**Air bearing XY stage for 300 mm wafers**

**Who needs it**
- Builders of inspection and lithography tools, who bolt their own optics over the wafer.
- The stage scans the wafer left to right and steps it front to rear.

**Goals**
- Every point of a 300 mm wafer passes under the optical axis.
- Speed at least 1.5 m/s, peak acceleration at least 1.5 g, both axes, with 2 kg on the chuck.
- Position error at the wafer under 1 µm after mapping.
- At most 100 N of the scan's recoil reaches the floor; none may shake the optics.
- Floor vibration above 10 Hz is weakened at wafer and optics.
- An axis that loses power at full speed stops without damage.

**Fits and interfaces**
- Optics: 1000 N; barrel seat 108 mm; six M6 on a 196 mm circle, in three pairs 12° apart.
- Other host parts: rows of M6 threads at 100 mm pitch behind the optics.
- Host panels hang on the stage's corners: four M8 on 70 x 100 mm at each point, 500 N acting 100 mm out.
- A robot brings wafers from the rear; they must be raised at least 8 mm.
- Host services, all connected at the front: the host's drive cabinet on a 160 V DC bus, air 4.5 bar, vacuum 0.6 bar below ambient, water 22 °C at 2 bar.

**Limits**
- 1400 mm wide, 1600 mm deep, 1400 mm high.
- 2600 kg without optics.
- Moved by fork truck, blades 150 x 45 mm.

**Environment**
- Clean room, 22 ±1 °C. Nothing may rub above the wafer.

**Business**
- 12 stages a year.
- Works cost at most €240,000. Tooling must pay back within the first year.

# The design

**Where the recoil goes**

The scan sets the layout. I allow 78 kg for a gantry, 20 kg for the carriage in it and 2 kg of payload, so 100 kg moves in x. At 1.5 g that takes about 1470 N. If the magnet tracks stand on the frame, all of it reaches the floor, against 100 N allowed. If they are fixed to the granite, the floating granite with its bridge and optics weighs about a tonne, and a 300 mm scan throws it 300 x 100 / 1000 = 30 mm. Air isolators of a sensible size give a few millimetres. Both lose.

So the x tracks slide on the granite and push a separate floating mass. That mass lies flat under the granite, inside a footprint that I need anyway. It is a steel plate, 1120 x 1374 x 100 mm. Its windows leave about 0.93 m², or 730 kg; posts, runways and tracks bring the recoiling mass to about 900 kg, a ratio of 9. My stroke of 310 mm then moves it 34 mm, ±17. A ratio of 12 would need 300 kg more and use up the whole mass limit. The plate has 20 mm free each way, then 6 mm in rubber bump stops.

Four posts carry the thrust down to the plate. Each track presses on two of them through air pads on ball studs, so the granite can float and tilt while x stays coupled. Peak recoil is 1800 / 4 = 450 N a pad. Disc springs preload each with 680 N, so 230 N remains on the unloaded side. The other side sees 1130 N, 328 mm above the plate. A front post of 105 x 40 mm then bends at 1130 x 328 / 28,000 = 13 MPa, even without its brace.

Two centring springs of 0.2 N/mm and a 20 N voice coil keep the plate from drifting. At ±17 mm, with the coil at its short peak of 60 N, they put 7 + 60 = 67 N into the frame.

The y recoil is smaller, because only the carriage and part of its cable support move. I let it go into the granite and damp it there. A second balance mass would cost more mass and money than I have.

**Gantry and carriage**

The gantry runs on the granite on three lift pads, and the carriage runs between its two beams. A single y motor on one beam would be cheaper. Its magnets sit 212 mm from the middle; at 1.5 g and 25 kg it pushes with about 370 N and yaws the carriage with 78 N m. On side pads 174 mm apart that is 450 N, but the opposing sprung pad loads each with only 280 N. So there are two y motors, one on each side, and two x motors likewise.

All four are ironless, with 12 mm coil fins in a 14 mm magnet gap, so there is no magnetic pull between coil and track and no cogging. Rated force is 600 N in x and 220 N in y, peak three times that. At 2 m/s an x motor of 46 N/A makes 46 x 2 / 3 = 31 V a phase, or 75 V peak between lines, which leaves room on the 160 V bus. The coils' roots are glued into water-cooled aluminium bars.

The pads have 3 mm faces of porous graphite, which can touch down without scoring the way, and a film of 10 µm. Of the gantry's lift pads, the single rear one bears most: with the carriage at the rear, about 540 N of weight and 100 N of vacuum on 4,900 mm² of face, 1.3 bar out of 4.5.

Chuck, deck and mirror are silicon carbide; the carriage is aluminium. Across the 254 mm between the side mounts they part by about 5 µm for each degree, so the deck stands on three 1 mm blades cut into the carriage's walls.

**Measuring at the wafer**

Encoder tapes commutate the motors. They can't give 1 µm alone: the x tape is 111 mm below the wafer, and 10 µrad of tilt there already makes 1.1 µm. Two laser interferometers therefore measure a mirror on the deck, about 7 mm below the wafer's surface, against reference mirrors under the bridge beside the optics.

**Floating the granite**

Base and bridge are lapped granite. Four membrane air springs carry them, each with a second chamber behind a throttle for damping. The rear pair is larger, because the bridge stands to the rear. At 4.5 bar the four lift about 26 kN; some 11 kN floats. Without air the granite sinks 3 mm onto two front rests and the rear clamp rings, which also serve for transport.

**Lines that must not pull**

Hoses hung straight on the carriage would drag on it unevenly. A two-bar linkage under the granite follows it in y, and a mast sliding along the linkage's top rod gives the x travel. A torsion spring carries the linkage's weight. I estimate that the carriage drags under 3 kg. The gantry's lines roll in a loop of two flat bands. The host's cables and hoses plug in at a front panel, and its earth goes to a bar on the front rail.

**Making twelve a year**

The cost aim and the volume rule out castings. The frame is welded from sawn S235 tube with 8 mm walls, and its seats are machined after welding. Two channels under the end rails, 334 x 54 mm inside, take the fork blades; twelve tapped pads on the legs take the host's panels. The balance plate is flame cut and milled: steel is the cheapest dense mass. Aluminium parts are mostly milled or turned from bar and plate, and covers are laser cut and folded. Moulds are few and simple, such as two-plate ones for the isolators' rubber membranes. Magnets, lasers, encoders, valves, dampers, ball studs and shock absorbers are bought.

Assembly goes upward: frame, linkage, balance plate, isolators, granite. The gantry is built on the bench with the carriage inside it and lowered as one unit. The x tracks then slide over their coils, the posts close the thrust path, and bridge, lasers and duct follow.

**Against the brief**

- Travel: met, 310 mm on both axes for a 300 mm wafer.
- Speed: met by the voltage sum, 2 m/s. At 1.5 m/s and 1.5 g, 23 V of back EMF and about 16 A x 1.4 Ω = 22 V in the winding make 110 V peak between lines, of 160. But it is reached only in the middle of the stroke. At 1.5 g it takes 1.5² / (2 x 14.7) = 0.077 m at each end to reach or leave 1.5 m/s.
- Acceleration: met on estimated masses. x has 1800 / 100 = 18 m/s², 1.8 g; y has 660 / 25 = 26 m/s², 2.7 g.
- Accuracy under 1 µm: missed as modelled. One degree alone grows the deck by 0.37 m x 4 µm/m = 1.5 µm between its mirror and the wafer's far edge. A temperature sensor on the deck must correct that; the rest is to be tested.
- Recoil to the floor: missed. Sideways it is at most 67 N from springs and trim motor, with guide friction and hose stiffness to be tested. But the balance mass's centre lies about 340 mm below the gantry's, so 1800 N leaves a couple of about 610 N m, or 600 N up and down on feet 1020 mm apart. For 100 N its centre must come within 100 x 1020 / 1800 = 57 mm of the gantry's, which puts the steel beside the granite and needs a new layout.
- Quiet optics: missed on both axes. The x thrust bypasses the granite, but the gantry's weight still tips it with up to 980 x 0.155 = 150 N m as it moves, and the optics with it. Actuators beside the isolators must counter that. I estimate that hard y steps sway the granite by 3 mm of its 5 mm free way, so the host must wait for it to settle. How long has to be measured.
- Floor vibration: to be tested.
- Power loss: at 2 m/s, x brings 200 J to two absorbers of 120 J, and y 50 J to one. The balance mass then runs on with about 22 J into a bump stop, which has little to spare. The x stop also leaves the granite moving at about 200 / 1100 = 0.2 m/s, which can use up its 5 mm of free sway. So I prescribe relays in your cabinet that short the windings when power fails: the gantry then brakes against the balance mass, and both strike more slowly. To be tested.
- Optics, grid and panel interfaces: met. The grid has threads every 100 mm, in rows 100 and 125 mm apart. The optics bend even a 300 x 64 mm strip of the bridge at only 1000 x 1110 / 4 / 204,800 = 1.4 MPa, of some 10 for granite. A panel pulls on two M8 with 500 x 100 / 100 = 500 N.
- Wafer lift: met, 9 mm above the chuck for 8 asked.
- Services: met, all at the front.
- Size: met, 1256 x 1405 x 1263 mm at rest, of 1400 x 1600 x 1400, and about 1270 mm wide over the full recoil travel.
- Mass: about 2300 kg of 2600, estimated; to be weighed.
- Fork blades: met, 334 x 54 mm for 150 x 45.
- Clean room: missed. Drives and linkage lie below the wafer, but the gantry's cable loop rises above it and can brush its guide, about 130 mm in front of the wafer's reach. A spring steel tape bonded along the loop must keep it in line instead; its bending life has to be tested.
- Cost and tooling payback: not costed. The welded frame, the plain steel balance mass, the bought units and the near absence of moulds serve them. Parts and moulds must be priced before release.

One more weak spot: steel magnet tracks on aluminium beams bend them as the temperature changes. The stage depends on the room's ±1 °C, and its ways must be mapped warm. How far a degree bends them, against films of 10 µm, must be worked out first.

The higher balance mass, the actuators, the deck's sensor and the steel tape aren't in the model that follows. I hold back its release until the actuators and the sensor are in, the loop runs free and a power loss has been tested. The balance mass holds it up too, unless your floor can take 600 N up and down: can it, and can your tool wait after each y step?

design.py (build123d, millimetres) builds the pieces and their assembly, and ends with product, the parts list, where each made piece names the folder of its shop programs. Part 1 of 12:

FILE: design.py
"""Air bearing XY stage for 300 mm wafers: granite on isolators, direct drives, recoil led into a floating balance mass."""

import math
from collections import namedtuple
from itertools import pairwise

from build123d import *


BOTH = (-1, 1)
HANDS = (("left", -1), ("right", 1))
LEFT, RIGHT, FRONT, REAR, DOWN, UP = (-1, 0, 0), (1, 0, 0), (0, -1, 0), (0, 1, 0), (0, 0, -1), (0, 0, 1)

# ---- Axes
STROKE, OVERTRAVEL = 155, 25  # each way from the optical axis, x and y, and on from there into the buffers
TRAVEL = STROKE + OVERTRAVEL
GANTRY_X, CARRIAGE_Y = 30, 140  # where the axes stand
LIFT, FLOAT, RECOIL = 10, 3, 26
MASS_RATIO = 9  # of balance mass and tracks to the laden gantry: the x stroke throws them back by 17 each way, and 20 are free
X_FORCE, Y_FORCE, LIFT_FORCE, FLOAT_FORCE = 600, 220, 80, 26000  # N: of two motors each; at 4.5 bar, of the cylinder less its spring, and of the four isolators
AIR_BAR, OPTICS_LOAD = 4.5, 1000  # the air supply; N of optics on the bridge
AIR_GAP, FACE_T, PAD_GROOVE, PLENUM = 0.01, 3, (2, 0.5), 0.5  # the film, a pad's porous face, and the groove behind it
PAD_MARGIN, PAD_RING_R, PAD_PORT_Z, PAD_PORT_Y, PAD_FEED_D, PAD_VACUUM_D = 10, 3, 9, 7, 1.5, 2.5  # a flat pad's groove from its end, and its ports
PAD_BED, PAD_LAND_D = 0.5, 12  # the epoxy behind a pad, and the land that the pad rocks on until this has set
BALL_D, BALL_NECK_D, BALL_CUP, BALL_SUNK = 16, 9, (24, 14), 3  # the ball joint of a pad that swivels
BUSH_CORD, BUSH_FLOAT, BUSH_GROOVE, BUSH_RING_END = 2, 0.4, (1.6, 2.7), 5  # O-rings round an air bush: its play, their room and their place
Pad = namedtuple("Pad", "length width height margin pocket", defaults=(5, None))  # margin: from the side to the groove; pocket: for vacuum

# ---- Frame
LEG_X, LEG_Y = 510, 485
FOOT, FOOT_T, FOOT_SCREW = 150, 15, 65
WEDGE_H, WEDGE_PLATE_T = 63, 18
WEDGE_THICK, WEDGE_THIN = (5, 40), (18, 27)  # the wedge's heights at the spindle and at the far end
TUBE, TUBE_R = 120, 12
TUBE_WALL = 8
LEG_Z, FRAME_TOP, CAP_T = WEDGE_H + FOOT_T, 718, 22
LEG_HOLES = (267, 367, 467)
LEG_PAD, LEG_PAD_HOLES, LEG_PAD_Z = (90, 15, 120), (70, 100), (168, 624)
END_RAIL_W, END_RAIL_H, END_RAIL_Z = 100, 200, 225
END_RAIL_HOLES_X, END_RAIL_HOLES_Z = (100, 300, 400), (-65, 0, 65)
RAIL_FACE, RAIL_TOP = -LEG_Y - END_RAIL_W / 2, END_RAIL_Z + END_RAIL_H / 2
LOW_RAIL_Z, MID_RAIL_Z, SIDE_HOLE_PITCH = 190, 420, 216
MID_TOP = MID_RAIL_Z + TUBE / 2
CHANNEL_X, CHANNEL, CHANNEL_T, CHANNEL_R = 245, (350, 1090, 62), 8, 10
PLINTH, PLINTH_X, PLINTH_Y = (68, 40, 70), 494, 284
FORK_SEAT, UPRIGHT = (150, 132, 20), (100, 20, 230)
FORK_TONGUE = 2
PILLOW_SEAT = (50, 84, 15)

# ---- Balance mass
MASS, MASS_Y, MASS_Z, BED_RECESS = (1120, 1374, 100), -8, 625, 20
MASS_TOP, MASS_FRONT, MASS_REAR = MASS_Z + MASS[2], MASS_Y - MASS[1] / 2, MASS_Y + MASS[1] / 2
RUNWAY, MASS_PAD_X, RUNWAY_SCREW = (162, 144, 35), 472, (69, 65)  # its screws lie beside the pad's way
MASS_PAD, MASS_CUP_Z, MASS_PAD_PEG, MASS_STUD = Pad(108, 118, 27, 10), 24, (8, 36), (12, 18)  # the peg's diameter and place; M12 x 1
LINKAGE_WINDOW, ARM_BAY = (266, 325), (60, 196)  # half its width, and its rear; the sides of a swing arm's bay in it
DUCT_NOTCH, REAR_NOTCH_X = 180, 400  # a rear leg's notch also passes a valve's hose
POST_T, POST_BOLT_Z = 40, (20, 80)
FRONT_POST, REAR_POST = (105, 220, 517), (122, 204, 512)  # shaft, head, height
POST_BOLT_EDGE, POST_HEAD_Z = 16, 350
POST_DOWEL, POST_DOWEL_OUT = (10, 30), 12
THRUST_Y, THRUST_Z, THRUST_T = 535, 1053, 8
THRUST_SCREWS, THRUST_THREADS = ((-42, 51), (42, 51), (0, -43)), ((-26, 51), (26, 51))
LUG_X, LUG_Z, LUG_T, LUG_SCREW = 265, 1021, 10, (13, 26)
BRACE_T = 12
FORK_X, FORK_Y = 555, -543  # inner faces of the fork ends
FORK_GAP, CHEEK_T, FORK_H, FORK_END_T = 92, 20, 52, 12
FORK_Z = MID_TOP + FORK_SEAT[2]
PIN_D, PIN_BACK, SHOE_Z, SHOE_DROP = 64, 35, 26, 20
SHOE_L, PIN_TOP = 30, MASS_Z - FORK_Z - SHOE_Z
SHOE_X = PIN_BACK - RECOIL - SHOE_L / 2  # the shoe stands inward of its pin, and meets the fork end at full recoil
SPRING_FOOT, SPRING_FOOT_SCREW = (96, 20), 32  # the spring pin's flange under the plate
PUCK, PUCK_PLAY = (78, 28, 18), 0.1
SPRING_SHOE_W, SPRING_POCKET, SPRING_FLANGE, SPRING_SPIGOT = 24, 8, 1, 5
SPRING_D, SPRING_WIRE, SPRING_COILS, SPRING_FREE = 36, 1.3, 3.5, 68.5  # 0.2 N/mm each: 7 N for the trim motor at the stroke's end, and both still press at full recoil
SPRING_L = (FORK_GAP - SPRING_SHOE_W) / 2 + SPRING_POCKET - SPRING_FLANGE
BUMP_STOP, BUMP_STOP_FLOOR = (25, 20), 2  # within each spring, and let into its seat; it takes the last 6 of the recoil
TRIM_CASE, TRIM_CASE_X, TRIM_FOOT, TRIM_BORE, TRIM_FORCE = (110, 44), -90, (48, 84, 8), 32, 20  # the voice coil that keeps the balance mass from drifting; N
TRIM_STROKE, TRIM_COIL, TRIM_ROD_D, TRIM_STUD = 60, (-52, 36), 10, 10  # the coil's place and length
TRIM_ROD_L = SHOE_X - SHOE_L / 2 - PIN_BACK - TRIM_CASE_X
TRIM_SOCKET = (8 - TRIM_CASE[0], TRIM_CASE[1] / 2 + 6, 0)

# ---- Isolation
BED_T = 12
BED_TOP = FRAME_TOP + BED_T
FRONT_BED, REAR_BED = ((-220, 65), (-70, 85)), ((-188, 100), (-172, 43))  # from the leg's centre
Isolator = namedtuple("Isolator", "x y d flange screws link supply sense loop")  # link, supply: directions of the ports; sense, loop: the way round of the supply hose and of the link's, left and right
ISOLATORS = {"Front": Isolator(501, -480, 128, 136, 6, 210, -20, (-1, 1), (-1, 1)), "Rear": Isolator(502, 420, 204, 208, 9, 12, -14, (-1, -1), (1, 1))}
ISOLATOR_H, ISOLATOR_WALL, ISOLATOR_FLANGE_T, PORT_Z = 82, 12, 6, (22, 64)
MEMBRANE_T, MEMBRANE_ROLL, MEMBRANE_SQUEEZE, RING_T = 2, 10, 0.4, 10
MEMBRANE_BEAD, MEMBRANE_RELIEF = 3, 0.5  # width and height of its beads
PISTON_RIM, PISTON_PLATE_T, PISTON_BOSS_D = (11, 4), 6, 12
SWAY = 5  # the granite's free way to each side; y scans at peak force sway it by 3 against the dampers
PARTITION_Z, PARTITION_T, PARTITION_SPIGOT, PARTITION_PITCH = 41, 10, 9, 1.5
CORD, CORD_GROOVE, CORD_Z = 2.5, (2, 3.3), -5  # O-ring: groove depth and width, height on the partition
REST_D, REST_H, REST_X, REST_Y = 22, 60, 382, -530
DAMPER, DAMPER_X, DAMPER_Y, PLUNGER_D = (52, 68, 55), 317, -506, 20
VALVE_Y, VALVE_SEAT, VALVE_H = -548, 10, 40
VALVE_STROKE, SPOOL, SPOOL_Z = 6, (20, 8), 22  # each way from level, twice the float
VALVE_STEM, VALVE_STUD, VALVE_NUT = (16, 42), (8, 66), (13, 4)  # diameter and top of the stem and of its thread; nut ISO 4035
FEELER_L, FEELER_DISC, FEELER_NECK, FEELER_D = 40, (34, 7), (16, 28), 10
REAR_VALVE = (356, 480)
VALVE_BRACKET, VALVE_BAR, VALVE_BAR_STEP = (86, 30, 41), 16, (14, 7)  # the step under the screw's head: its reach, and the height left
VALVE_PORT = (20, 31)  # reach and height
VALVE_OUTLET = 45  # degrees to each side of the supply port, at the rear
DISTRIBUTOR, DISTRIBUTOR_X, OUTLETS = (160, 24, 36), 150, range(-54, 55, 18)
FITTING_L, FITTING_STUD = 14, 4
ELBOW_SOCKET, ELBOW_Z = (-2, 15), 11  # floor and mouth of an elbow's socket, and its height
SMALL_ELBOWS, SMALL_ELBOW = {"Push-in elbow": 8, "Long elbow": 20}, (9, 13)  # for tube 4: the socket's height; its diameter and reach
MULTI, MULTI_PITCH, MULTI_FOOT, MULTI_X = (16, 18), 12, 4, 290  # push-in distributors
MULTIPLES = {"Right multiple": (6, 10), "Air multiple": (6, 7), "Vacuum multiple": (6, 3)}  # the inlet's tube, and the number of outlets

# ---- Granite
BASE, BASE_Z = (1120, 1140, 170), 830
BASE_TOP, BASE_FRONT = BASE_Z + BASE[2], -BASE[1] / 2
BASE_CORNER, BASE_STEP = (440, 540), (425, 460, 35)
BASE_NOTCH = (84, 152, 25, 65)  # from, to, depth, height
MAST_WINDOW = (225, -110, 305)
SIDE_INSERT_Z = 70
STONE_CHAMFER = 1
BRIDGE, BRIDGE_Y, BRIDGE_Z = (1250, 700, 80), 10, 1145
BRIDGE_TOP = BRIDGE_Z + BRIDGE[2]
NOSE_Y, OPTICS_BORE, LOBES = -158, 108, (-90, 30, 150)
OPTICS_D, OPTICS_T, OPTICS_FOOT_R = 252, 17, 112
OPTICS_WELL, OPTICS_FOOT = (212, 16), (18, 20)  # diameter, and depth or height
SUPPORT = (70, 418, BRIDGE_Z - BASE_TOP)
SIGHT_SLOT = (125, 285, 34)  # from, to, depth
BRIDGE_BOLTS = ((585, 97), (585, 378))
GRID_PITCH, GRID_ROWS = 100, (153, 253, 378, 503, 628)
GUIDE_BAR, GUIDE_Y, GUIDE_BAR_SCREWS = (960, 30, 20), 335, range(-420, 421, 210)
BUFFER_D, BUFFER_PITCH, BUFFER_L, BUFFER_BUTTON, BUFFER_NUT = 25, 1.5, 90, (12, 8), (30, 8)  # shock absorber M25 x 1.5
BUFFER_BLOCK, BUFFER_BLOCK_Y, BUFFER_PAIR, BUFFER_NOTCH = (40, 140, 71), 15, 60, (40, 40, 74)  # the notch for a buffer's tail, in each support
X_BUFFER_Z, BUFFER_SCREW = 1053, (-8, 57)  # level with the laden gantry's centre of mass, so that a stop doesn't tip it; the screws lie far from the block's heel
MANIFOLD, MANIFOLD_AT = (14, 24, 88), (-446, 890)
SIGNAL_BOX, SIGNAL_BOX_AT, SIGNAL_SOCKET_Z = (84, 36, 24), (200, -450), 9
SIGNAL_SOCKETS = {"right Hall": (-30, -1, "M8 3"), "trunk": (-10, -1, "M12 12"), "front laser": (10, -1, "M8 4"), "left Hall": (30, -1, "M8 3"), "side laser": (30, 1, "M8 4")}  # place, side, plug

# ---- Linear motors
POLE_PITCH, COIL_PITCH = 30, 40
YOKE_T, FIN_T, SPINE_H, FIN_ROOT = 12, 12, 24, 21
Y_YOKE_T, Y_SPINE_H = 10, 28  # the y tracks are as high, with thicker magnets
WINDING_BUILD, WINDING_ROOT, TAIL_PITCH = 14, 17, 6
BOARD_T, LEAD_POCKET, SOLDER_ROOM = 1.6, (20, 7, 8), (11, 2.5)
TRACK_H = 2 * YOKE_T + SPINE_H
Motor = namedtuple("Motor", "length width spine magnet lip coils fin bar water turns wire amps")  # magnet: a pole's length and thickness; lip: of the yoke before it; bar: depth and height of the coil bar; water: its bore's place
MOTORS = {
    "X": Motor(840, 108, 22, (70, 5), 2, 9, 86, (35, 32), (22, 11), 105, 1.12, 7),  # 46 N/A
    "Y": Motor(780, 78, 30, (44, 7), 0, 6, 48, (46, 20), (12, 0), 160, 0.9, 4),  # 28 N/A, with the outer end turn between the magnets
}
TRACK_PAD_D, TRACK_PAD_H, TRACK_PLENUM_D, TRACK_PAD_AT, TRACK_PORT = 40, 6.5, 20, (200, 50), (-140, 8)  # the pads stand abreast of the track's centre of mass, and its bushes only guide it
TRACK_POCKET, TRACK_SEAT_D, TRACK_BALL_D, TRACK_FEED_D, GALLERY_Z = (41, 3), 6, 7, 2.5, 7  # a pad's room in the yoke, the cone in its floor
YOKE_SCREW_Y = 8  # well behind the spine's edge, about which the magnets' pull of 4.7 kN prises the yokes
JACKS = {"X": (8, 16, (160, 320)), "Y": (6, 23, (105, 345))}  # thread and places of the jack screws that ease a track's yokes together and apart
TRACK_Y, TRACK_Z = -588, 1004  # back and underside of the front x track
ARM_T, ARM_X, ARM_KINK, ARM_END, ARM_Z = 20, 268, 430, 548, 991
ARM_SCREWS, ARM_SCREW_Z, ARM_TIP = (293, 335, 377), 1028, 26
THRUST_PAD, THRUST_PEG, THRUST_STUD = Pad(96, 56, 34, 10), (6, 12), (10, 26)  # the pegs' diameter and height; the stud's shank
DISC_SPRING, DISCS, DISC_STACK, THRUST_PRELOAD = (20, 10.2, 1.1), 3, 4.2, 680  # DIN 2093 A20, in series: 4.65 free, 1500 N/mm; N as fitted
THRUST_COLLAR, THRUST_SLEEVE, THRUST_SLEEVE_HEAD = (7, 10), (16, 1, 20), (21, 4)  # the collar's faces, from the ball's centre; M16 x 1 and its length; hexagon
THRUST_LOCK = 10  # the sleeve's set screw, from the arm's tip
HANGER_X, HANGER, HANGER_TOP = 340, (56, 15, 140), 1021
ROD_Y, ROD_Z, ROD_D, ROD_SPAN = -597, 966, 12, 150
ROD_FOOT, ROD_FOOT_Z = (36, 8, 42), -74
ROD_FOOT_SCREWS = ((13, -15), (13, 15), (-13, 0))  # the third is behind the upright
ROD_FLAT, ROD_SET_SCREW = (8, 5.5), (4, 10)  # the flat's length, and its distance from the axis
TRACK_BUSH_L, TRACK_BUSH_D, BUSH_SEAT_H, BOARD_Z = 40, 20, 28, -64
HALL_BOARD, HALL_X, HALL_SCREWS, HALL_PLUG_Y, HALL_PLUG_L = (60, 40), 6, ((-18, 15), (18, -15)), 12, 9
HALL_TONGUE, HALL_TIE = (16, 44), (3.2, 7, 38)  # the board's tongue for its cable: width and reach; its two holes: size, distance, reach
HALL_MAGNET, HALL_GAP = (60, 10), 5

# ---- Gantry
BEAM, BEAM_X, BEAM_Z = (150, 790, 86), 150, 1004  # BEAM_X: its inner face
LEDGE_W, LEDGE_H, SEAT_H = 40, 24, 38
BEAM_POCKET, BEAM_POCKET_R, BEAM_POCKETS = (66, 72, 20), 12, range(-320, 241, 80)
SPINE_ROWS = (9, 23)  # screw rows, from the track's back
Y_TRACK_LUG = (360, 23)  # for its earth lead
END_BEAM, END_BEAM_Z, END_BEAM_HORN = (600, 60, 50), 1020, 18
END_BEAM_TIES = {  # along each edge
    "Front": {"top": (-115, -190), "horn": (-275,), "face": (-255, -150, -10, 130, 255), "inner": (-85,)},
    "Rear": {"face": (-255, 255), "sole": (-248, -195)},
}
COIL_REBATE = (12, 27)  # in an end beam, for the coil bar
EYE_X = 100  # the lifting points, M8
GANTRY_PAD, GANTRY_PAD_X, REAR_PAD_X = Pad(150, 44, END_BEAM_Z - BASE_TOP - AIR_GAP, pocket=(50, 34)), 150, 24
GUIDE_PAD_X, GUIDE_PAD_Z, GUIDE_NOTCH, GUIDE_RELIEF, GUIDE_PAD_PLAY = 221, 5.5, (82, 14.3), (36, 18), 0.5
GUIDE_PAD = Pad(130, 17, (GUIDE_NOTCH[0] - GUIDE_BAR[1]) / 2 - AIR_GAP - GUIDE_PAD_PLAY)
GUIDE_BALL_D, GUIDE_PILOT, GUIDE_PIVOT = 5, (2, 4), (4, 7)  # a guide pad's ball, the hole under its cone, and the pivot's shank
GUIDE_STUD, GUIDE_STUD_NUT = (6, 0.5, 26), (10, 3.2)  # M6 x 0.5, and its length from the ball's centre
ELBOW_X, ELBOWS = 284, range(-335, -35, 30)
OUTLET_Z, END_BEAM_LAND = 12, (8, 2)
HOSE_COMB, HOSE_CLAMP, HOSE_CLAMP_Y = (14, 690, 30), (24, 22, 30), (-380, -150, BUFFER_BLOCK_Y, 310)
HOSE_CLAMP_Z, HOSE_ROWS = dict(zip(HOSE_CLAMP_Y, (1028, 1028, 1006, 1028))), (6, 24)  # the third holds the hoses down, under the x buffers
HOSE_POCKETS = (8, 8), (9, 5.1)  # depth and height: for four tubes 4, and for a motor's leads before the seat of a water hose
COMB_RELIEF = (4 * POLE_PITCH, 9)  # in the ribs, over the x buffers
HOSE_NOTCHES, HOSE_NOTCH, TERMINAL_BOX, TERMINAL_BOX_Y = (6, 15, 24), (8, 5), (12, 76, 22), -350
BOX_SOCKET = (8.5, 8)  # in each end of the terminal box, in line with the comb's middle notches
Y_BUFFER_Z = 1050
SCALE, X_SCALE_Y, Y_SCALE_X = (380, 10, 0.2), 382, -200

# ---- Carriage
TUB, TUB_Z, TUB_WALL, TUB_FLOOR = (266, 270, 73), 1005, 12, 8
TUB_TROUGH = (26, 80, 3)  # in the floor, where the tubes meet the side pads' elbows
WING_Z, WING_T = 1044, 12
CARRIAGE_PAD, CARRIAGE_PAD_X, CARRIAGE_PAD_Y = Pad(180, 36, WING_Z - BEAM_Z - LEDGE_H - AIR_GAP, pocket=(110, 28)), 170, 120  # 180 N of vacuum each
SIDE_PAD, SIDE_PAD_Y, SIDE_PAD_Z, SIDE_PAD_SCREWS = Pad(120, 22, BEAM_X - TUB[0] / 2 - AIR_GAP), 87, 1017, 52
SIDE_PADS_Y = -15  # their middle, abreast of the carriage's centre of mass
PAD_GIVE, PAD_SLACK, PAD_SPRING_SEATS = 0.5, 0.2, (8, 9)  # the sprung pad's way in and out; pockets in pad and wall
SPRUNG_PAD = SIDE_PAD._replace(length=180, height=SIDE_PAD.height - PAD_GIVE)
PAD_SPRING_D, PAD_SPRING_WIRE, PAD_SPRING_COILS, PAD_SPRING_FREE = 12, 2.2, 4, 22  # 280 N each as fitted: the pair holds the laden carriage to 2.6 g
PAD_SPRING_L, PAD_SPRING_SEAT_D, PAD_SPRING_PAIR = sum(PAD_SPRING_SEATS) + PAD_GIVE, PAD_SPRING_D + 0.5, 90
LEFT_WAY, END_WAY = (-95, 1042), (100, 1066)  # holes for the lines
TERMINALS, TERMINALS_AT, TERMINAL_PAIR = (72, 34, 20), (-74, -60), 35
X_HEAD_SOCKET, Y_HEAD_SOCKET = (-18, 11, 12), (5, 18, 7)
TAB, TAB_BLADE, TAB_SLOT, TAB_Y = (30, 13, 2), (1, 10), 12, 70  # the deck's three flexures: width, head and rise over the rim; thickness and height
CHUCK_FEED, CHUCK_SEAL, CHUCK_SEAL_SEAT = (65, 0), (6, 2), 1.5
TAB_ROOT = TUB[2] + TAB[2] - TAB[1] - TAB_BLADE[1]
DECK_W, DECK_Y, DECK_T, DECK_Z = 376, (-220, 160), 12, TUB_Z + TUB[2] + TAB[2]
DECK_BUSH = {3: (6, DECK_T), 4: (8, DECK_T), 6: (CHUCK_SEAL[0] + 2 * CHUCK_SEAL[1], DECK_T - CHUCK_SEAL_SEAT)}  # outside, length
MIRROR_LEGS, MIRROR_H = (45, 32), 20
CHUCK_D, CHUCK_H, CHUCK_FOOT, CHUCK_MOUNT_R = 300, 18, 6, 100  # wafer chuck 300
CHUCK_HEAD_ROOM = (11, 9)  # cut before firing, and so wide enough for its scatter; the holes are drilled after it
WAFER_D, WAFER_T = 300, 0.775  # wafer 300
LIFT_PIN_D, LIFT_PIN_R, LIFT_CYLINDER, SPIDER_Z, SPIDER_T = 6, 45, (30, 30, 36), 1056, 8
LIFT_PIN_SEAT_D, LIFT_PIN_FIT, LIFT_PIN_DROP = 5, 0.1, 1  # a press fit for plastic; how far the lowered pins stand under the chuck's top
LIFT_SOCKET = (-LIFT_CYLINDER[0] / 2, 0, 30)  # for its two sensors

# ---- Supply linkage
SHAFT_Z, SHAFT_D = 375, 40
SHAFT_PLAY, JOURNAL_FIT = 0.05, 0.01  # f7 in the hubs, k5 in the bearings
PILLOW_X, PILLOW, PILLOW_T, PILLOW_R = 357, (46, 80, 23), 22, 33
BEARING = (20, 42, 12)  # 6004
BEARING_X = PILLOW_X - 5
DRUM_D, DRUM_HUB_D, DRUM_FLANGE_T, DRUM_X = 96, 66, 20, (-135, 38)
DRUM_CLIP_X, DRUM_CLIP_ANGLE, DRUM_SEAT, DRUM_SLIT = (-95, -55, -15), -45, (20, 3), (1, 25)  # width and depth of a clip's seat, and of the slit beside it
HUB_D, HUB_W, SWING_ARM_X, SWING_ARM_Z, SWING_ARM_T = 76, 44, (-157, 100), (-12, 18), 12
ARM_ROOT, ARM_CLIP_Y, ARM_CLIP_HOLES, DRUM_CLIP_WAY, DRUM_CLIP_Z = 180, 145, (40, 58, 76), 9, 7
ARM_CRANK = 12  # degrees by which the arms' roots trail the knee
ROCKER_L, LINK_L, LINK_T, KNEE_D, KNEE_BUSH = 430, 435, 28, 12, (16, 20)
LINK_BAR, LINK_BAY = (10, 12), (30, 385)  # the section of the link's bars, and where they slant
KNEE_FLANGE, KNEE_PLAY = (22, 2), 0.2
MAST_Y, MAST_Z, SLIDE_ROD_D, SLIDE_ROD_BORE, SLIDE_ROD_L, MAST_BUSH_D, MAST_BUSH_L = 100, 680, 20, 17, 470, 30, 50
MAST_W, MAST_T, MAST_EYE, MAST_BORE, MAST_HEAD, MAST_BACK = 38, 38, 23, 25, 20, 16.5
LINE_CLAMPS, LINE_CLAMP_T, LINE_CLAMP_SCREW = {"Rail clamp": 19, "Line clamp": 22}, 2, 17  # their bores
ARM_CLAMP, MAST_TIES = (165, 30), (150, 240)  # along the swing arm's edge, and degrees toward the left; heights on the mast
BAND_X, BAND, BAND_ANGLE, BAND_BLOCK, COLLAR_X = (222, 296), (38, 262, 2), 19, (62, 62, 48), 146
TIE_Y = 222
BALANCER_WIRE, BALANCER_R, BALANCER_PITCH, BALANCER_TURNS, BALANCER_PRELOAD = 4.5, 24.5, 5, 5, 53  # 85 N mm a degree
BALANCER_X, BALANCER_FOOT, BALANCER_HOOK_Y, BALANCER_HOOK = -220, 62, 70, (10, 30)  # the hook's bend radius and straight

# ---- Interferometers
GUSSET_Z, SHELF_Z, SHELF_T, CHANNEL_Z, X_SPLITTER_Z = 865, 1076, 20, 1120, 1098
GUSSET_T = (26, 56)  # at the toes and at the top
SHELF_W, SPLITTER, LASER = 68, (68, 60, CHANNEL_Z - SHELF_Z - SHELF_T), (140, 50, 46)
LASER_AT, LASER_TURN = {"Front": 205, "Side": -260}, {"Front": 0, "Side": 180}  # each head's sockets face its interferometer
LASER_SOCKETS = {"M8 4": (0, 36), "LC": (18, 16), "SMA": (-18, 16)}
FIBRE_Y = -52  # where the x interferometer's leads leave it
LASER_LEAD, LASER_WAY, GROOVE_W = {"Front": 56, "Side": -95}, (14, 32), 16  # the place of a head's cable; the bore that passes its plug, and how far from the granite
REFERENCE_MIRROR, REFERENCE_Z = (20, 12, 21), 1130  # under the bridge, beside the optics; the reference beams' height
COVER_T, COVER_W, COVER_SEAM, ANGLE_T = 1.5, 74, 0.5, 4
FRONT_COVER, SIDE_COVER = (8, 304, 1077, 1147), (-350, 6, 1077, 1151)  # from, to, lower edge, top

# ---- Duct and service panel
DUCT, DUCT_X, DUCT_Y, DUCT_Z, DUCT_T = (122, 76, 1119), -122, -670, 127, 2
LID_H, LID_T, LID_SCREW_Y = 1073, 1.5, 8
LID_STRIP = (5, 12, 1065)
LID_SCREWS = [z for z in range(24, LID_H, 114) if not MASS_Z < DUCT_Z + z < MASS_TOP]  # none where the balance plate bars the key
TOP_ARM_Z, TOP_ARM_T, TOP_CHEEK, TOP_TIE_T, TOP_LEDGE = DUCT_Z + DUCT[2], 17, (16, 120, 43), 12, (22, 6)
STAY_H, STAY_REACH = 18, 104
STAY_POST, STAY_POST_REACH = (12, 24, END_RAIL_HOLES_Z[2] - STAY_H), 108
NUT_STRIP = (8, 30, 150)
LOOP_Y, LOOP_CLAMP, LOOP_CLAMP_X, LOOP_GUIDE_X, LOOP_BEND_X = -465, (60, 84, 22), -85, 121, 180
LOOP_GUIDE_WEB = 3
LOOP_WIDTHS, LINER_T = (43, 60), 10  # of the loop's outer and inner band, and of the liner that parts them
LINE_WINDOW_X, LINE_WINDOW, LINE_WINDOW_R = -145, (52, 110), 8  # in the duct's back
DUCT_BAR, DUCT_BAR_Z, DUCT_EXIT_Z = (108, 32, 16), (375, 775, 1165), 1143
DUCT_BAR_WEB, DUCT_LANES, DUCT_BACK_TIES = (22, 34), {"drive": -158, "air": -133}, (-125, (400, 580, 745))  # where the bundles are tied, in the duct and on its back
STAY_LANES = (22.5, 31.5, 49.5)  # from the rail
TRAY_X, TRAY_T, TRAY_NOTCH = 10, 8, 22  # the notch passes the collar of an eye bolt M8
TRAY_WING, TRAY_TERMINALS = ((-212, 30), (-83, -10)), (-190, -46.5)  # it carries the x motors' terminals
PANEL_T, BULKHEAD_X, BULKHEAD_T, BULKHEAD_EDGE = 8, 278, 10, (-110, 106, 186)  # the front edge beside the sockets: reach, from, to
SOCKETS = [(y, z) for y in (-634, -610, -586, -562) for z in (350, 382)]
HOOD_L, HOOD_END, HOOD_SCREWS, HOOD_BITE, SHELL_L, MATED = 20.5, 44, 25, 3.1, 6, 6.5  # D-sub shell size E; MATED: between the flanges of a pair, IEC 60807-3
COUPLINGS = [(y, z) for y in (-625, -590) for z in (290, 318)]
UNIONS = [(-668 + 23 * k, z) for k in range(4) for z in (176, 200, 224, 248)]
UNION_BACK, HOSE_NUT_L = 22, 16  # from the bulkhead's outer and inner face to the hose
COMB, COMB_AT, COMB_LEAN = (42, 38, 170), (64, 245), -10
COMBS, COMB_SCREW_Z, COMB_SUNK, COMB_T, COMB_POST = 3, 76, 3, 12, (16, 18)
COMB_PITCH, COMB_TEETH, COMB_TIE_X = 12, 12, 26
COMB_SLEEVE, WASHER = (8, 0.8), (11, 6.4, 1.6)  # washer ISO 7092, size 6
EDGE_T, EDGE_LIP = 1.5, 4
EARTH_BAR, EARTH_BAR_AT, EARTH_WAYS = (100, 10, 12), (-275, -452), range(-30, 31, 10)
RING_TERMINAL_T, EARTH_NUT = 1, (9, 3.5)  # weld nut DIN 929, M4

# ---- Cables and hoses
LINE_D, TUBE_D, X_CABLE_D, Y_CABLE_D, ENCODER_D, LINE_SQUEEZE = 6, 4, 7.6, 6.2, 5, 0.2
LINE_STUB, TIE_SPACING = 5, 125  # a line leaves each stop straight for this much; a longer bundle has ties between its holds
DRUM_BOWS, SHAFT_BOW, KNEE_BOW, MAST_BOW = (255, 280), 300, 330, 560  # free lengths across the linkage's joints
DRUM_BOW_TIES = (-155, (358, 338))  # from here, on the duct's back, the y motors' cables bow clear of the shaft and its spring
DUCT_BENDS = {"drive": 50, "air": 44}  # radii of the bundles at the top of the duct
YOKE_BOW, THRUST_BOW, EARTH_BOW, HALL_BOWS = 215, 310, 260, {"left": 215, "right": 190}  # and from the granite to the tracks
LINER_WAY = X_CABLE_D - LINE_SQUEEZE
TIE_HOLE, TIE_WEB, TIE_EDGE = 5, 4, 7  # an eye for a cable tie: two holes and the web between them, or a hole this far from an edge
TIE_RAIL, TIE_NOTCH, TIE_PITCH = (4, 8), (8, 3), 30
TIE_RAILS = {"Frame tie rail": 840, "Short tie rail": 90, "Granite tie rail": 840}
TIE_MOUNT, TIE_BRIDGE, TIE_TUNNEL = (19, 19, 1.5), (10, 8, 5), (5.5, 2)
SOCKET_BORES = {"M8": (8.5, 7), "M12": (12.5, 9), "push-pull": (9.5, 10), "SMA": (6.5, 5)}  # diameter and depth
SOCKET_POCKETS = {"pluggable": (31.5, 15.5, 8), "JST": (14, 4.4, 3), "LC": (5, 5, 10)}  # along the row, across it, depth
PLUG_REACH = {"M8": 30, "M12": 40, "push-pull": 34, "SMA": 14, "LC": 34, "pluggable": 10, "JST": 3, "ring": 11, "ferrule": 5}  # from a socket's mouth to the free cable

# ---- Fasteners
PITCH = {3: 0.5, 4: 0.7, 5: 0.8, 6: 1, 8: 1.25, 10: 1.5, 12: 1.75, 16: 2}
CLEARANCE = {3: 3.4, 4: 4.5, 5: 5.5, 6: 6.6, 8: 9, 10: 11, 12: 13.5}
COUNTERBORE = {3: 6.5, 4: 8, 5: 10, 6: 11, 8: 15, 10: 18, 12: 20}
HEAD = {3: (5.5, 2.5), 4: (7, 3), 5: (8.5, 4), 6: (10, 5), 8: (13, 6), 10: (16, 8), 12: (18, 10)}  # ISO 4762: head, key
INSERT = {4: (10, 16), 6: (13, 22), 8: (20, 28), 12: (23, 36), 16: (36, 45)}  # outside, length
GLUE_GAP, PRESS_FIT, LEAD = 0.1, 0.04, 0.05  # LEAD: how far outside its face a hole begins

# The linkage's pose follows from the carriage's.
REACH_Y, REACH_Z = CARRIAGE_Y + MAST_Y + LEG_Y, MAST_Z - SHAFT_Z
REACH = math.hypot(REACH_Y, REACH_Z)
ROCKER_ANGLE = math.atan2(REACH_Z, REACH_Y) + math.acos((ROCKER_L**2 + REACH**2 - LINK_L**2) / (2 * ROCKER_L * REACH))
KNEE_Y, KNEE_Z = -LEG_Y + ROCKER_L * math.cos(ROCKER_ANGLE), SHAFT_Z + ROCKER_L * math.sin(ROCKER_ANGLE)
LINK_ANGLE = math.atan2(MAST_Z - KNEE_Z, CARRIAGE_Y + MAST_Y - KNEE_Y)


# ======== Layout: where each copy stands, and the screws between them

PLACES, SCREWS, INSERTS, DOWELS, PORTS, EYES, STUDS = {}, [], [], [], [], {}, {}
Screw = namedtuple("Screw", "copy d length face way grip sunk through into")
Insert = namedtuple("Insert", "copy d face way host")
Dowel = namedtuple("Dowel", "copy d length out face way tight free")
Port = namedtuple("Port", "copy d core face way host")
Eye = namedtuple("Eye", "host at along off holes")
Drilling = namedtuple("Drilling", "kind d depth at way")


def place(name, *spots):
    PLACES.setdefault(name, []).extend(spots)
    return f"{name}-{len(PLACES[name])}"


def copies(*names):
    """All copies of these pieces; a copy's name stands for itself."""
    return [c for n in names for c in ([f"{n}-{k + 1}" for k in range(len(PLACES[n]))] if n in PLACES else [n])]


def piece_of(copy):
    return copy.rpartition("-")[0]


def place_of(copy):
    return PLACES[piece_of(copy)][int(copy.rpartition("-")[2]) - 1]


def point(frame, spot):
    return (frame * Pos(*spot)).position


def heading(frame, way):
    return point(frame, way) - frame.position


def nearest(name, spot):
    return min(copies(name), key=lambda c: (place_of(c).position - spot).length)


def facing(spot, way, x=None):
    return Plane(Vector(spot), x_dir=x, z_dir=Vector(way)).location


def half_turn(*spots):
    """These places, and their twins half a turn away about the z axis."""
    return [*spots, *(Rot(0, 0, 180) * s for s in spots)]


def span(size, middle=0):
    return middle - size / 2, middle + size / 2


def polar(radius, angles, *z):
    return [(radius * math.cos(math.radians(a)), radius * math.sin(math.radians(a)), *z) for a in angles]


def corners(x, y, *z):
    return [(i * x, j * y, *z) for i in BOTH for j in BOTH]


def pad_rings(pad):
    """Middle, length and width of the grooves behind a pad's face: one all round, or one on each side of its vacuum pocket."""
    width = pad.width - 2 * pad.margin
    if not pad.pocket:
        return [(0, pad.length - 2 * PAD_MARGIN, width)]
    field = (pad.length - pad.pocket[0]) / 2
    return [(s * (pad.length - field) / 2, field - 2 * pad.margin, width) for s in BOTH]


def pad_feeds(pad):
    """Where the air enters each groove."""
    return [(x, PAD_PORT_Y) for x in span(pad.pocket[0] + 2 * pad.margin)] if pad.pocket else [(PAD_MARGIN - pad.length / 2, 0)]


def pad_vacuum(pad):
    return 6 - pad.pocket[0] / 2, -PAD_PORT_Y


def pot(host, d, face, way):
    INSERTS.append(Insert(place(f"Insert M{d}", facing(face, -way)), d, face, way, host))


def inserts(name, d, spots, way):
    """Free threaded inserts in a granite piece."""
    for copy in copies(name):
        for spot in spots:
            pot(copy, d, point(place_of(copy), spot), heading(place_of(copy), way))


def bolt(name, size, spots, way, grip, into, via=(), sunk=0):
    """Cap screws from spots on a piece's face, through grip, into the nearest copy of another piece. Granite takes an insert for each.
    Screws in what moves, and in the forks, go in with thread locker."""
    d, length = map(int, size[1:].split("x"))
    for copy in copies(name):
        for spot in spots:
            face, along = point(place_of(copy), spot), heading(place_of(copy), way)
            mouth = face + along * grip
            target = nearest(into, mouth)
            screw = place(f"Screw {size}", facing(face + along * sunk, -along))
            SCREWS.append(Screw(screw, d, length, face, along, grip, sunk, [copy, *(nearest(v, mouth) for v in via)], target))
            if piece_of(target) in GRANITE:
                pot(target, d, mouth, along)


def dowel(name, size, out, spots, way, into):
    """Dowels at spots on a piece's joint face: pressed along way into the nearest copy of another piece, and standing out into this one."""
    for copy in copies(name):
        for spot in spots:
            face, along = point(place_of(copy), spot), heading(place_of(copy), way)
            pin = place(f"Dowel {size[0]}x{size[1]}", facing(face - along * out, along))
            DOWELS.append(Dowel(pin, *size, out, face, along, nearest(into, face), copy))


def port(name, spots, way, core=8.5, fitting="Push-in fitting", toward=None):
    """Fittings or plugs at spots on a piece's face, over holes that are drilled along way as deep as core. toward: where an elbow's mouth is turned, in the product."""
    for copy in copies(name):
        for spot in spots:
            face, along = point(place_of(copy), spot), heading(place_of(copy), way)
            PORTS.append(Port(place(fitting, facing(face, -along, toward)), 6 if fitting == "Hose fitting" else 5, core, face, along, copy))


def tube_mouth(fitting):
    """Where the tube leaves a fitting, with z along it."""
    kind = piece_of(fitting)
    if kind.endswith("fitting"):
        return place_of(fitting) * Pos(0, 0, FITTING_L)
    reach, height = (SMALL_ELBOW[1], SMALL_ELBOWS[kind]) if kind in SMALL_ELBOWS else (ELBOW_SOCKET[1], ELBOW_Z)
    return place_of(fitting) * facing((reach, 0, height), RIGHT)


def pad_ports(name, pad, elbows=()):
    """Gives the copies of a flat pad their faces, and the fittings in their ends. elbows: for the copies that have these, their way and their kinds."""
    place(f"{name} face", *PLACES[name])
    for k, (x, y) in enumerate(pad_feeds(pad)[-1:] + ([pad_vacuum(pad)] if pad.pocket else [])):
        for copy in copies(name):
            bent = {"toward": elbows[copy][0], "fitting": elbows[copy][k + 1]} if copy in elbows else {}
            port(copy, [(-pad.length / 2, y, PAD_PORT_Z)], RIGHT, x + pad.length / 2 + 2, **bent)


def ball_joints(use, pad, mouth, **elbow):
    """Gives the copies of a pad that swivels their faces, the fitting in their backs, and a ball joint; mouth: the height of its cup's rim."""
    place(f"{use} pad face", *PLACES[f"{use} pad"])
    port(f"{use} pad", [(*pad_feeds(pad)[0], pad.height)], DOWN, pad.height - FACE_T - 4, **elbow)
    for name in ("stud", "cup"):
        place(f"{use} {name}", *(p * Pos(0, 0, mouth - BALL_SUNK) for p in PLACES[f"{use} pad"]))


def seated(ball_d, seat_d):
    """How far a ball's centre stands before the mouth of its cone."""
    return ball_d / math.sqrt(2) - seat_d / 2


def bush_rings(name, length):
    place(f"{name} ring", *(b * facing((x, 0, 0), RIGHT) for b in PLACES[name] for x in span(length - 2 * BUSH_RING_END)))


def multi_outlets(name):
    ways = MULTIPLES[name][1]
    return [(k - (ways - 1) / 2) * MULTI_PITCH for k in range(ways)]


def multiple(name, spot, into):
    bolt(place(name, spot), "M4x10", [(s * multi_outlets(name)[-1], MULTI[0] / 2 + 5, MULTI_FOOT) for s in BOTH], DOWN, MULTI_FOOT, into)


def eye(name, host, at, along, off, thick, frame=Pos()):
    """An eye for a cable tie in a plate or bar: two holes, and the web between them. at: on the face where the bundle lies; off: away from this face"""
    at, along, off = point(frame, at), heading(frame, along), heading(frame, off)
    across = along.cross(off).normalized() * (TIE_HOLE + TIE_WEB) / 2
    EYES[name] = Eye(host, at, along, off, [(at + across * s, -off, thick) for s in BOTH])


def edge_eye(name, host, at, off, side, thick=0, frame=Pos()):
    """One at the edge between the faces off and side: a hole through a plate, or in a block two holes that meet"""
    at, off, side = point(frame, at), heading(frame, off), heading(frame, side)
    holes = [(at - a * TIE_EDGE, -b, thick or TIE_EDGE + TIE_HOLE) for a, b in ((off, side), (side, off))]
    EYES[name] = Eye(host, at - side * (thick / 2 or TIE_WEB), off.cross(side), off, holes[: 1 if thick else 2])


def earth_stud(name, spot, into, via=(), grip=0):
    """A screw of its own for one toothed ring terminal, on a seat that is left bare. The wire leaves along the spot's x"""
    head = spot * Pos(0, 0, RING_TERMINAL_T)
    STUDS[name] = place("Screw M4x8", head)
    SCREWS.append(Screw(STUDS[name], 4, 8, head.position, heading(spot, DOWN), RING_TERMINAL_T + grip, 0, list(via), nearest(into, spot.position)))


GRANITE = ("Base", "Bridge", "Support left", "Support right", "Guide bar")

# ---- Frame
LEGS = [Pos(i * LEG_X, j * LEG_Y) * Rot(0, 0, 90 * k) for k, (i, j) in enumerate(((1, -1), (1, 1), (-1, 1), (-1, -1)))]
FEET = half_turn(*(Pos(s * LEG_X, -LEG_Y) for s in BOTH))
for name in ("Wedge sole", "Wedge", "Wedge cap", "Wedge plate"):
    place(name, *FEET)
place("Foot plate", *(f * Pos(0, 0, WEDGE_H) for f in FEET))
place("Leg", *(leg * Pos(0, 0, LEG_Z) for leg in LEGS))
place("Leg cap", *(leg * Pos(0, 0, FRAME_TOP - CAP_T) for leg in LEGS))
for i, j in corners(1, 1):
    place("Leg pad", *(Pos(i * LEG_X, j * LEG_Y, z) * Rot(0, 0, a) * Pos(0, -TUBE / 2) for a, z in ((90 + 90 * j, LEG_PAD_Z[0]), *((90 * i, z) for z in LEG_PAD_Z))))
place("End rail", *half_turn(Pos(0, -LEG_Y, END_RAIL_Z)))
place("Low rail", *half_turn(Pos(LEG_X, 0, LOW_RAIL_Z)))
place("Mid rail", *half_turn(Pos(LEG_X, 0, MID_RAIL_Z)))
place("Fork channel", *(Pos(s * CHANNEL_X, 0, RAIL_TOP - END_RAIL_H) for s in BOTH))

place("Plinth", *(Pos(i * PLINTH_X, j * PLINTH_Y, MID_TOP) * Rot(0, 0, 90 - 90 * i) for i, j in corners(1, 1)))
FORKS = [*half_turn(Pos(FORK_X, 0, FORK_Z)), Pos(0, FORK_Y, FORK_Z) * Rot(0, 0, -90)]
place("Fork seat", *FORKS)
place("Seat upright", Pos(0, RAIL_FACE + END_RAIL_W + UPRIGHT[1] / 2, MID_TOP - UPRIGHT[2]))
place("Pillow seat", *(Pos(s * PILLOW_X, -LEG_Y, RAIL_TOP) for s in BOTH))
LEG_SIDE, RAIL_BACK = LEG_X - TUBE / 2, RAIL_FACE + END_RAIL_W
place("Frame tie rail", facing((0, RAIL_BACK, LOW_RAIL_Z), REAR, RIGHT), *(facing((s * LEG_SIDE, 0, MID_RAIL_Z), (-s, 0, 0), REAR) for s in BOTH))
place("Short tie rail", facing((sum(BAND_X) / 2, -LEG_Y, RAIL_TOP), UP, REAR))
place("Short tie rail", *(facing((s * LEG_SIDE, y, z), (-s, 0, 0), UP) for s, y, z in ((-1, 531, 645), (1, 531, 645), (1, -440, MID_RAIL_Z), (1, -440, 600))))
bolt("Foot plate", "M8x25", corners(FOOT_SCREW, FOOT_SCREW, FOOT_T), DOWN, FOOT_T, "Wedge plate")

# ---- Balance mass
MASS_PAD_H = MASS_Z - RUNWAY[2] - MID_TOP - PLINTH[2] - AIR_GAP
place("Mass pad", *(Plane((i * MASS_PAD_X, j * PLINTH_Y, MASS_Z - RUNWAY[2] - AIR_GAP), x_dir=(i, 0, 0), z_dir=DOWN).location for i, j in corners(1, 1)))
place("Fork cheek", *(f * Pos(0, s * (FORK_GAP + CHEEK_T) / 2) for f in FORKS for s in BOTH))
place("Fork end", *FORKS)
place("Balance plate", Pos(0, 0, MASS_Z))
place("Runway", *(Pos(*c) for c in corners(MASS_PAD_X, PLINTH_Y, MASS_Z - RUNWAY[2])))
place("Guide pin", *(f * Pos(-PIN_BACK, 0, SHOE_Z) for f in FORKS[:2]))
place("Spring pin", FORKS[2] * Pos(-PIN_BACK, 0, SHOE_Z))
place("Centring spring", *(PLACES["Spring pin"][0] * facing((0, s * (SPRING_SHOE_W / 2 - SPRING_POCKET), 0), (0, s, 0)) for s in BOTH))
for cheek, fork, s, name in zip(copies("Fork cheek"), (f for f in FORKS for _ in BOTH), BOTH * 3, ["Guide puck"] * 4 + ["Spring seat"] * 2):
    held = place(name, fork * Plane((-PIN_BACK, s * FORK_GAP / 2, SHOE_Z), x_dir=RIGHT, z_dir=(0, -s, 0)).location)
    if name == "Guide puck":
        bolt(cheek, "M6x30", [(-PIN_BACK, s * CHEEK_T / 2, SHOE_Z)], (0, -s, 0), CHEEK_T, held)
    else:
        bolt(cheek, "M6x30", [(-PIN_BACK, s * CHEEK_T / 2, SHOE_Z)], (0, -s, 0), CHEEK_T + BUMP_STOP_FLOOR, place("Bump stop", place_of(held) * Pos(0, 0, BUMP_STOP_FLOOR)), [held])
bolt("Fork cheek", "M8x55", [(-x, 0, FORK_H) for x in (26, 120)], DOWN, FORK_H, "Fork seat", sunk=8)
bolt("Fork end", "M8x25", [(FORK_END_T, y, SHOE_Z + z) for y, z in corners((FORK_GAP + CHEEK_T) / 2, 13)], LEFT, FORK_END_T, "Fork cheek")
bolt("Runway", "M5x45", [(s * RUNWAY_SCREW[0], s * RUNWAY_SCREW[1], 0) for s in BOTH], UP, RUNWAY[2], "Balance plate", sunk=6)
bolt("Guide pin", "M6x70", [(SHOE_X, s * 18, -SHOE_DROP) for s in BOTH], UP, PIN_TOP + SHOE_DROP, "Balance plate", sunk=60)
bolt("Spring pin", "M10x35", [(0, s * SPRING_FOOT_SCREW, PIN_TOP - SPRING_FOOT[1]) for s in BOTH], UP, SPRING_FOOT[1], "Balance plate")
for name in ("Trim motor", "Trim motor rod"):  # in the left fork
    place(name, FORKS[1] * Pos(TRIM_CASE_X, 0, SHOE_Z))
bolt("Trim motor", "M8x20", [(-TRIM_FOOT[0] / 2, s * 32, FORK_TONGUE + TRIM_FOOT[2] - SHOE_Z) for s in BOTH], DOWN, TRIM_FOOT[2], "Fork seat")
for hand, s in HANDS:
    for end, y, way, (shaft, _, _) in (("Front", MASS_FRONT, 1, FRONT_POST), ("Rear", MASS_REAR, -1, REAR_POST)):
        post = place(f"{end} post {hand}", Pos(s * MASS[0] / 2, y, MASS_Z))
        bolt(post, "M12x40", [(s * POST_T, way * v, z) for v in (POST_BOLT_EDGE, shaft - POST_BOLT_EDGE) for z in POST_BOLT_Z], (-s, 0, 0), POST_T, "Balance plate", sunk=22)
        dowel(post, POST_DOWEL, POST_DOWEL_OUT, [(0, way * shaft / 2, z) for z in POST_BOLT_Z], (-s, 0, 0), "Balance plate")
        plate = place("Thrust plate", Pos(s * (MASS[0] / 2 + POST_T), -way * THRUST_Y, THRUST_Z) * Rot(0, 0, 90 - 90 * s))
        bolt(plate, "M6x16", [(THRUST_T, *v) for v in THRUST_SCREWS], LEFT, THRUST_T, post, sunk=5.5)
for end, face in (("Front", Pos(0, MASS_FRONT)), ("Rear", Pos(0, MASS_REAR) * Rot(0, 0, 180))):
    for s in BOTH:
        place("Brace", face * Pos(s * LUG_X, LUG_T + BRACE_T / 2, MASS_TOP + LUG_SCREW[1]) * Rot(0, 0, 90 - 90 * s))
        brace, hand = copies("Brace")[-1], "right" if point(face, (s, 0, 0)).X > 0 else "left"
        for spot, into in ((Pos(s * LUG_X, 0, MASS_TOP), "Balance plate"), (Pos(s * MASS[0] / 2, 0, LUG_Z) * Rot(0, -90 * s, 0), f"{end} post {hand}")):
            lug = place("Brace lug", face * spot)
            bolt(lug, "M5x16", [(k * LUG_SCREW[0], 33, 6) for k in BOTH], DOWN, 6, into)
            bolt(lug, "M5x16", [(k * LUG_SCREW[0], 0, LUG_SCREW[1]) for k in BOTH], REAR, LUG_T, brace, sunk=5)

# ---- Granite and isolation
place("Base", Pos(0, 0, BASE_Z))
place("Bridge", Pos(0, 0, BRIDGE_Z))
place("Valve bracket", Pos(0, VALVE_Y, BED_TOP))
VALVES = [(0, VALVE_Y), *((s * REAR_VALVE[0], REAR_VALVE[1]) for s in BOTH)]
VALVE_NAMES = ("front", "left", "right")
for name in ("Level valve", "Valve spool"):
    place(name, *(Pos(*v, BED_TOP + VALVE_SEAT) * Rot(0, 0, turn) for v, turn in zip(VALVES, (0, 0, -90))))
place("Valve feeler", *(Pos(*v, BASE_Z - FEELER_L) for v in VALVES))
place("Feeler nut", *(f * Pos(0, 0, -VALVE_NUT[1]) for f in PLACES["Valve feeler"]))
VALVE_SCREWS = [(s * 22, 0, 6) for s in BOTH]
bolt("Level valve-1", "M4x12", VALVE_SCREWS, DOWN, 6, "Valve bracket")
REST_CAP_H = BASE_Z - FLOAT - BED_TOP - REST_H
RING_H = {"Front": RING_T, "Rear": BASE_Z - FLOAT - BED_TOP - ISOLATOR_H - MEMBRANE_T}  # the vented granite rests on the rear rings, over the legs
for k, (hand, s) in enumerate(HANDS):
    for end, iso in ISOLATORS.items():
        bed = place(f"{end} bed {hand}", Pos(s * LEG_X, math.copysign(LEG_Y, iso.y), FRAME_TOP))
        bolt(bed, "M8x20", corners(30, 30, BED_T), DOWN, BED_T, "Leg cap", sunk=8.5)
        seat = Pos(s * iso.x, iso.y, BED_TOP) * Rot(0, 0, 90 - 90 * s)
        place(f"{end} isolator body", seat)
        place(f"{end} partition", seat * Pos(0, 0, PARTITION_Z))
        place(f"{end} partition seal", seat * Pos(0, 0, PARTITION_Z + CORD_Z))
        place(f"{end} membrane", seat * Pos(0, 0, ISOLATOR_H))
        place(f"{end} piston", seat * Pos(0, 0, ISOLATOR_H + MEMBRANE_T))
        plate = place(f"{end} piston plate", seat * Pos(0, 0, ISOLATOR_H))
        bolt(plate, "M5x16", [(0, 0, -PISTON_PLATE_T)], UP, PISTON_PLATE_T + MEMBRANE_T, f"{end} piston")
        ring = place(f"{end} clamp ring", seat * Pos(0, 0, ISOLATOR_H + MEMBRANE_T))
        bolt(f"{end} isolator body-{k + 1}", "M6x16", corners(iso.flange / 2 - 9, iso.flange / 2 - 9, ISOLATOR_FLANGE_T), DOWN, ISOLATOR_FLANGE_T, bed)
        bolt(ring, "M4x16", polar((iso.d - ISOLATOR_WALL) / 2, range(0, 360, 360 // iso.screws), RING_H[end]), DOWN, RING_H[end] + MEMBRANE_T, f"{end} isolator body", [f"{end} membrane"], sunk=RING_H[end] - 5.5)
        for name, angle, z, turn in (("Throttle", iso.link, PORT_Z[0], 90 * iso.loop[k]), ("Elbow", iso.link, PORT_Z[1], 90 * iso.loop[k]), ("Elbow", iso.supply, PORT_Z[0], 90 * iso.sense[k])):
            place(name, seat * Rot(0, 0, angle) * Pos(iso.d / 2 - 1, 0, z) * Rot(0, 90, 0) * Rot(0, 0, turn))
    post = place("Rest post", Pos(s * REST_X, REST_Y, BED_TOP))
    cap = place("Rest cap", place_of(post) * Pos(0, 0, REST_H))
    bolt(cap, "M8x90", [(0, 0, REST_CAP_H)], DOWN, REST_CAP_H + REST_H, f"Front bed {hand}", [post], sunk=18)
    damper = place("Damper", Pos(s * DAMPER_X, DAMPER_Y, BED_TOP))
    bolt(damper, "M6x55", [(n * 18, n * 16, DAMPER[2]) for n in BOTH], DOWN, DAMPER[2], f"Front bed {hand}", sunk=10)
    place("Damper plunger", Pos(s * DAMPER_X, DAMPER_Y, BASE_Z))
    bar = place(f"Valve bar {hand}", Pos(s * (VALVE_BRACKET[0] / 2 - 5), VALVE_Y, BED_TOP + VALVE_BRACKET[2]))
    bolt(bar, "M4x20", [(s * x, -VALVE_BAR / 2, 7) for x in span(14, DAMPER_X - VALVE_BRACKET[0] / 2 + 5)], REAR, VALVE_BAR, damper, sunk=4)
    bolt(bar, "M5x16", [(0, 0, VALVE_BAR_STEP[1])], DOWN, VALVE_BAR_STEP[1], "Valve bracket")
    for n, x in enumerate((90, 210), 1):
        edge_eye(f"{hand} valve bar {n}", bar, (s * x, VALVE_Y + VALVE_BAR / 2, place_of(bar).position.Z + VALVE_BAR), REAR, UP, VALVE_BAR)
    eye(f"{hand} front bed 1", f"Front bed {hand}-1", (s * 320, -445, BED_TOP), (2 * s, 1, 0), UP, BED_T)
    eye(f"{hand} front bed 2", f"Front bed {hand}-1", (s * 410, -410, BED_TOP), RIGHT, UP, BED_T)
    place("Valve spacer", PLACES["Level valve"][k + 1] * Pos(0, 0, -VALVE_SEAT))
    bolt(f"Level valve-{k + 2}", "M4x25", VALVE_SCREWS, DOWN, 6 + VALVE_SEAT, f"Rear bed {hand}", ["Valve spacer"])
    place(f"Support {hand}", Pos(s * (BRIDGE[0] - SUPPORT[0]) / 2, BRIDGE_Y, BASE_TOP))
    bolt("Bridge", "M12x220", [(s * x, y, BRIDGE[2]) for x, y in BRIDGE_BOLTS], DOWN, BRIDGE_TOP - BASE_TOP, "Base", [f"Support {hand}"], sunk=28)
    inward = (-s, 0, 0)
    inserts("Base", 16, [(s * BASE[0] / 2, -332, SIDE_INSERT_Z), (s * BRIDGE[0] / 2, 358, SIDE_INSERT_Z)], inward)
    inserts("Base", 8, [(s * 372, BASE_FRONT, 14)], REAR)
    inserts("Bridge", 6, [(s * x, y, BRIDGE[2]) for x, y in ((250, 33), (500, 33), (250, 695), (500, 695), (605, 143), (605, 335), (605, 620), (100, -117), (76, -100))], DOWN)
    inserts("Bridge", 8, [(s * x, 83, BRIDGE[2]) for x in (200, 300)], DOWN)
    inserts("Bridge", 12, [(s * 575, y, BRIDGE[2]) for y in (203, 571)], DOWN)
edge_eye("granite supply", "Front bed right-1", (530, FRONT_BED[1][1] - LEG_Y, BED_TOP), REAR, UP, BED_T)
eye("rear bed", "Rear bed right-1", (388, 395, BED_TOP), REAR, UP, BED_T)
inserts("Base", 8, [(BASE[0] / 2, y, SIDE_INSERT_Z + z) for y, z in ((-133, 0), (-372, -21), (-372, 21))] + [(BRIDGE[0] / 2, y, SIDE_INSERT_Z) for y in (58, 158, 258)], LEFT)
inserts("Bridge", 8, [(BRIDGE[0] / 2, y, BRIDGE[2] / 2) for y in range(60, 700, 200)], LEFT)
inserts("Bridge", 6, [(k * GRID_PITCH, y, BRIDGE[2]) for k in range(-5, 6) for y in GRID_ROWS], DOWN)
inserts("Bridge", 8, [(x, BRIDGE_Y, BRIDGE[2] / 2) for x in (-452, -352)], REAR)
bolt("Damper plunger", "M8x70", [(0, 0, -70)], UP, 70, "Base", sunk=14)
place("Guide bar", Pos(0, GUIDE_Y, BASE_TOP))
bolt("Guide bar", "M6x25", [(x, 0, GUIDE_BAR[2]) for x in GUIDE_BAR_SCREWS], DOWN, GUIDE_BAR[2], "Base", sunk=6.5)
BUFFER_NOSE = BUFFER_BUTTON[1] + OVERTRAVEL  # from a buffer's button to its case
BUFFER_SEAT = (BEAM[1] - TUB[1]) / 2 - STROKE  # and to the back of its lock nut
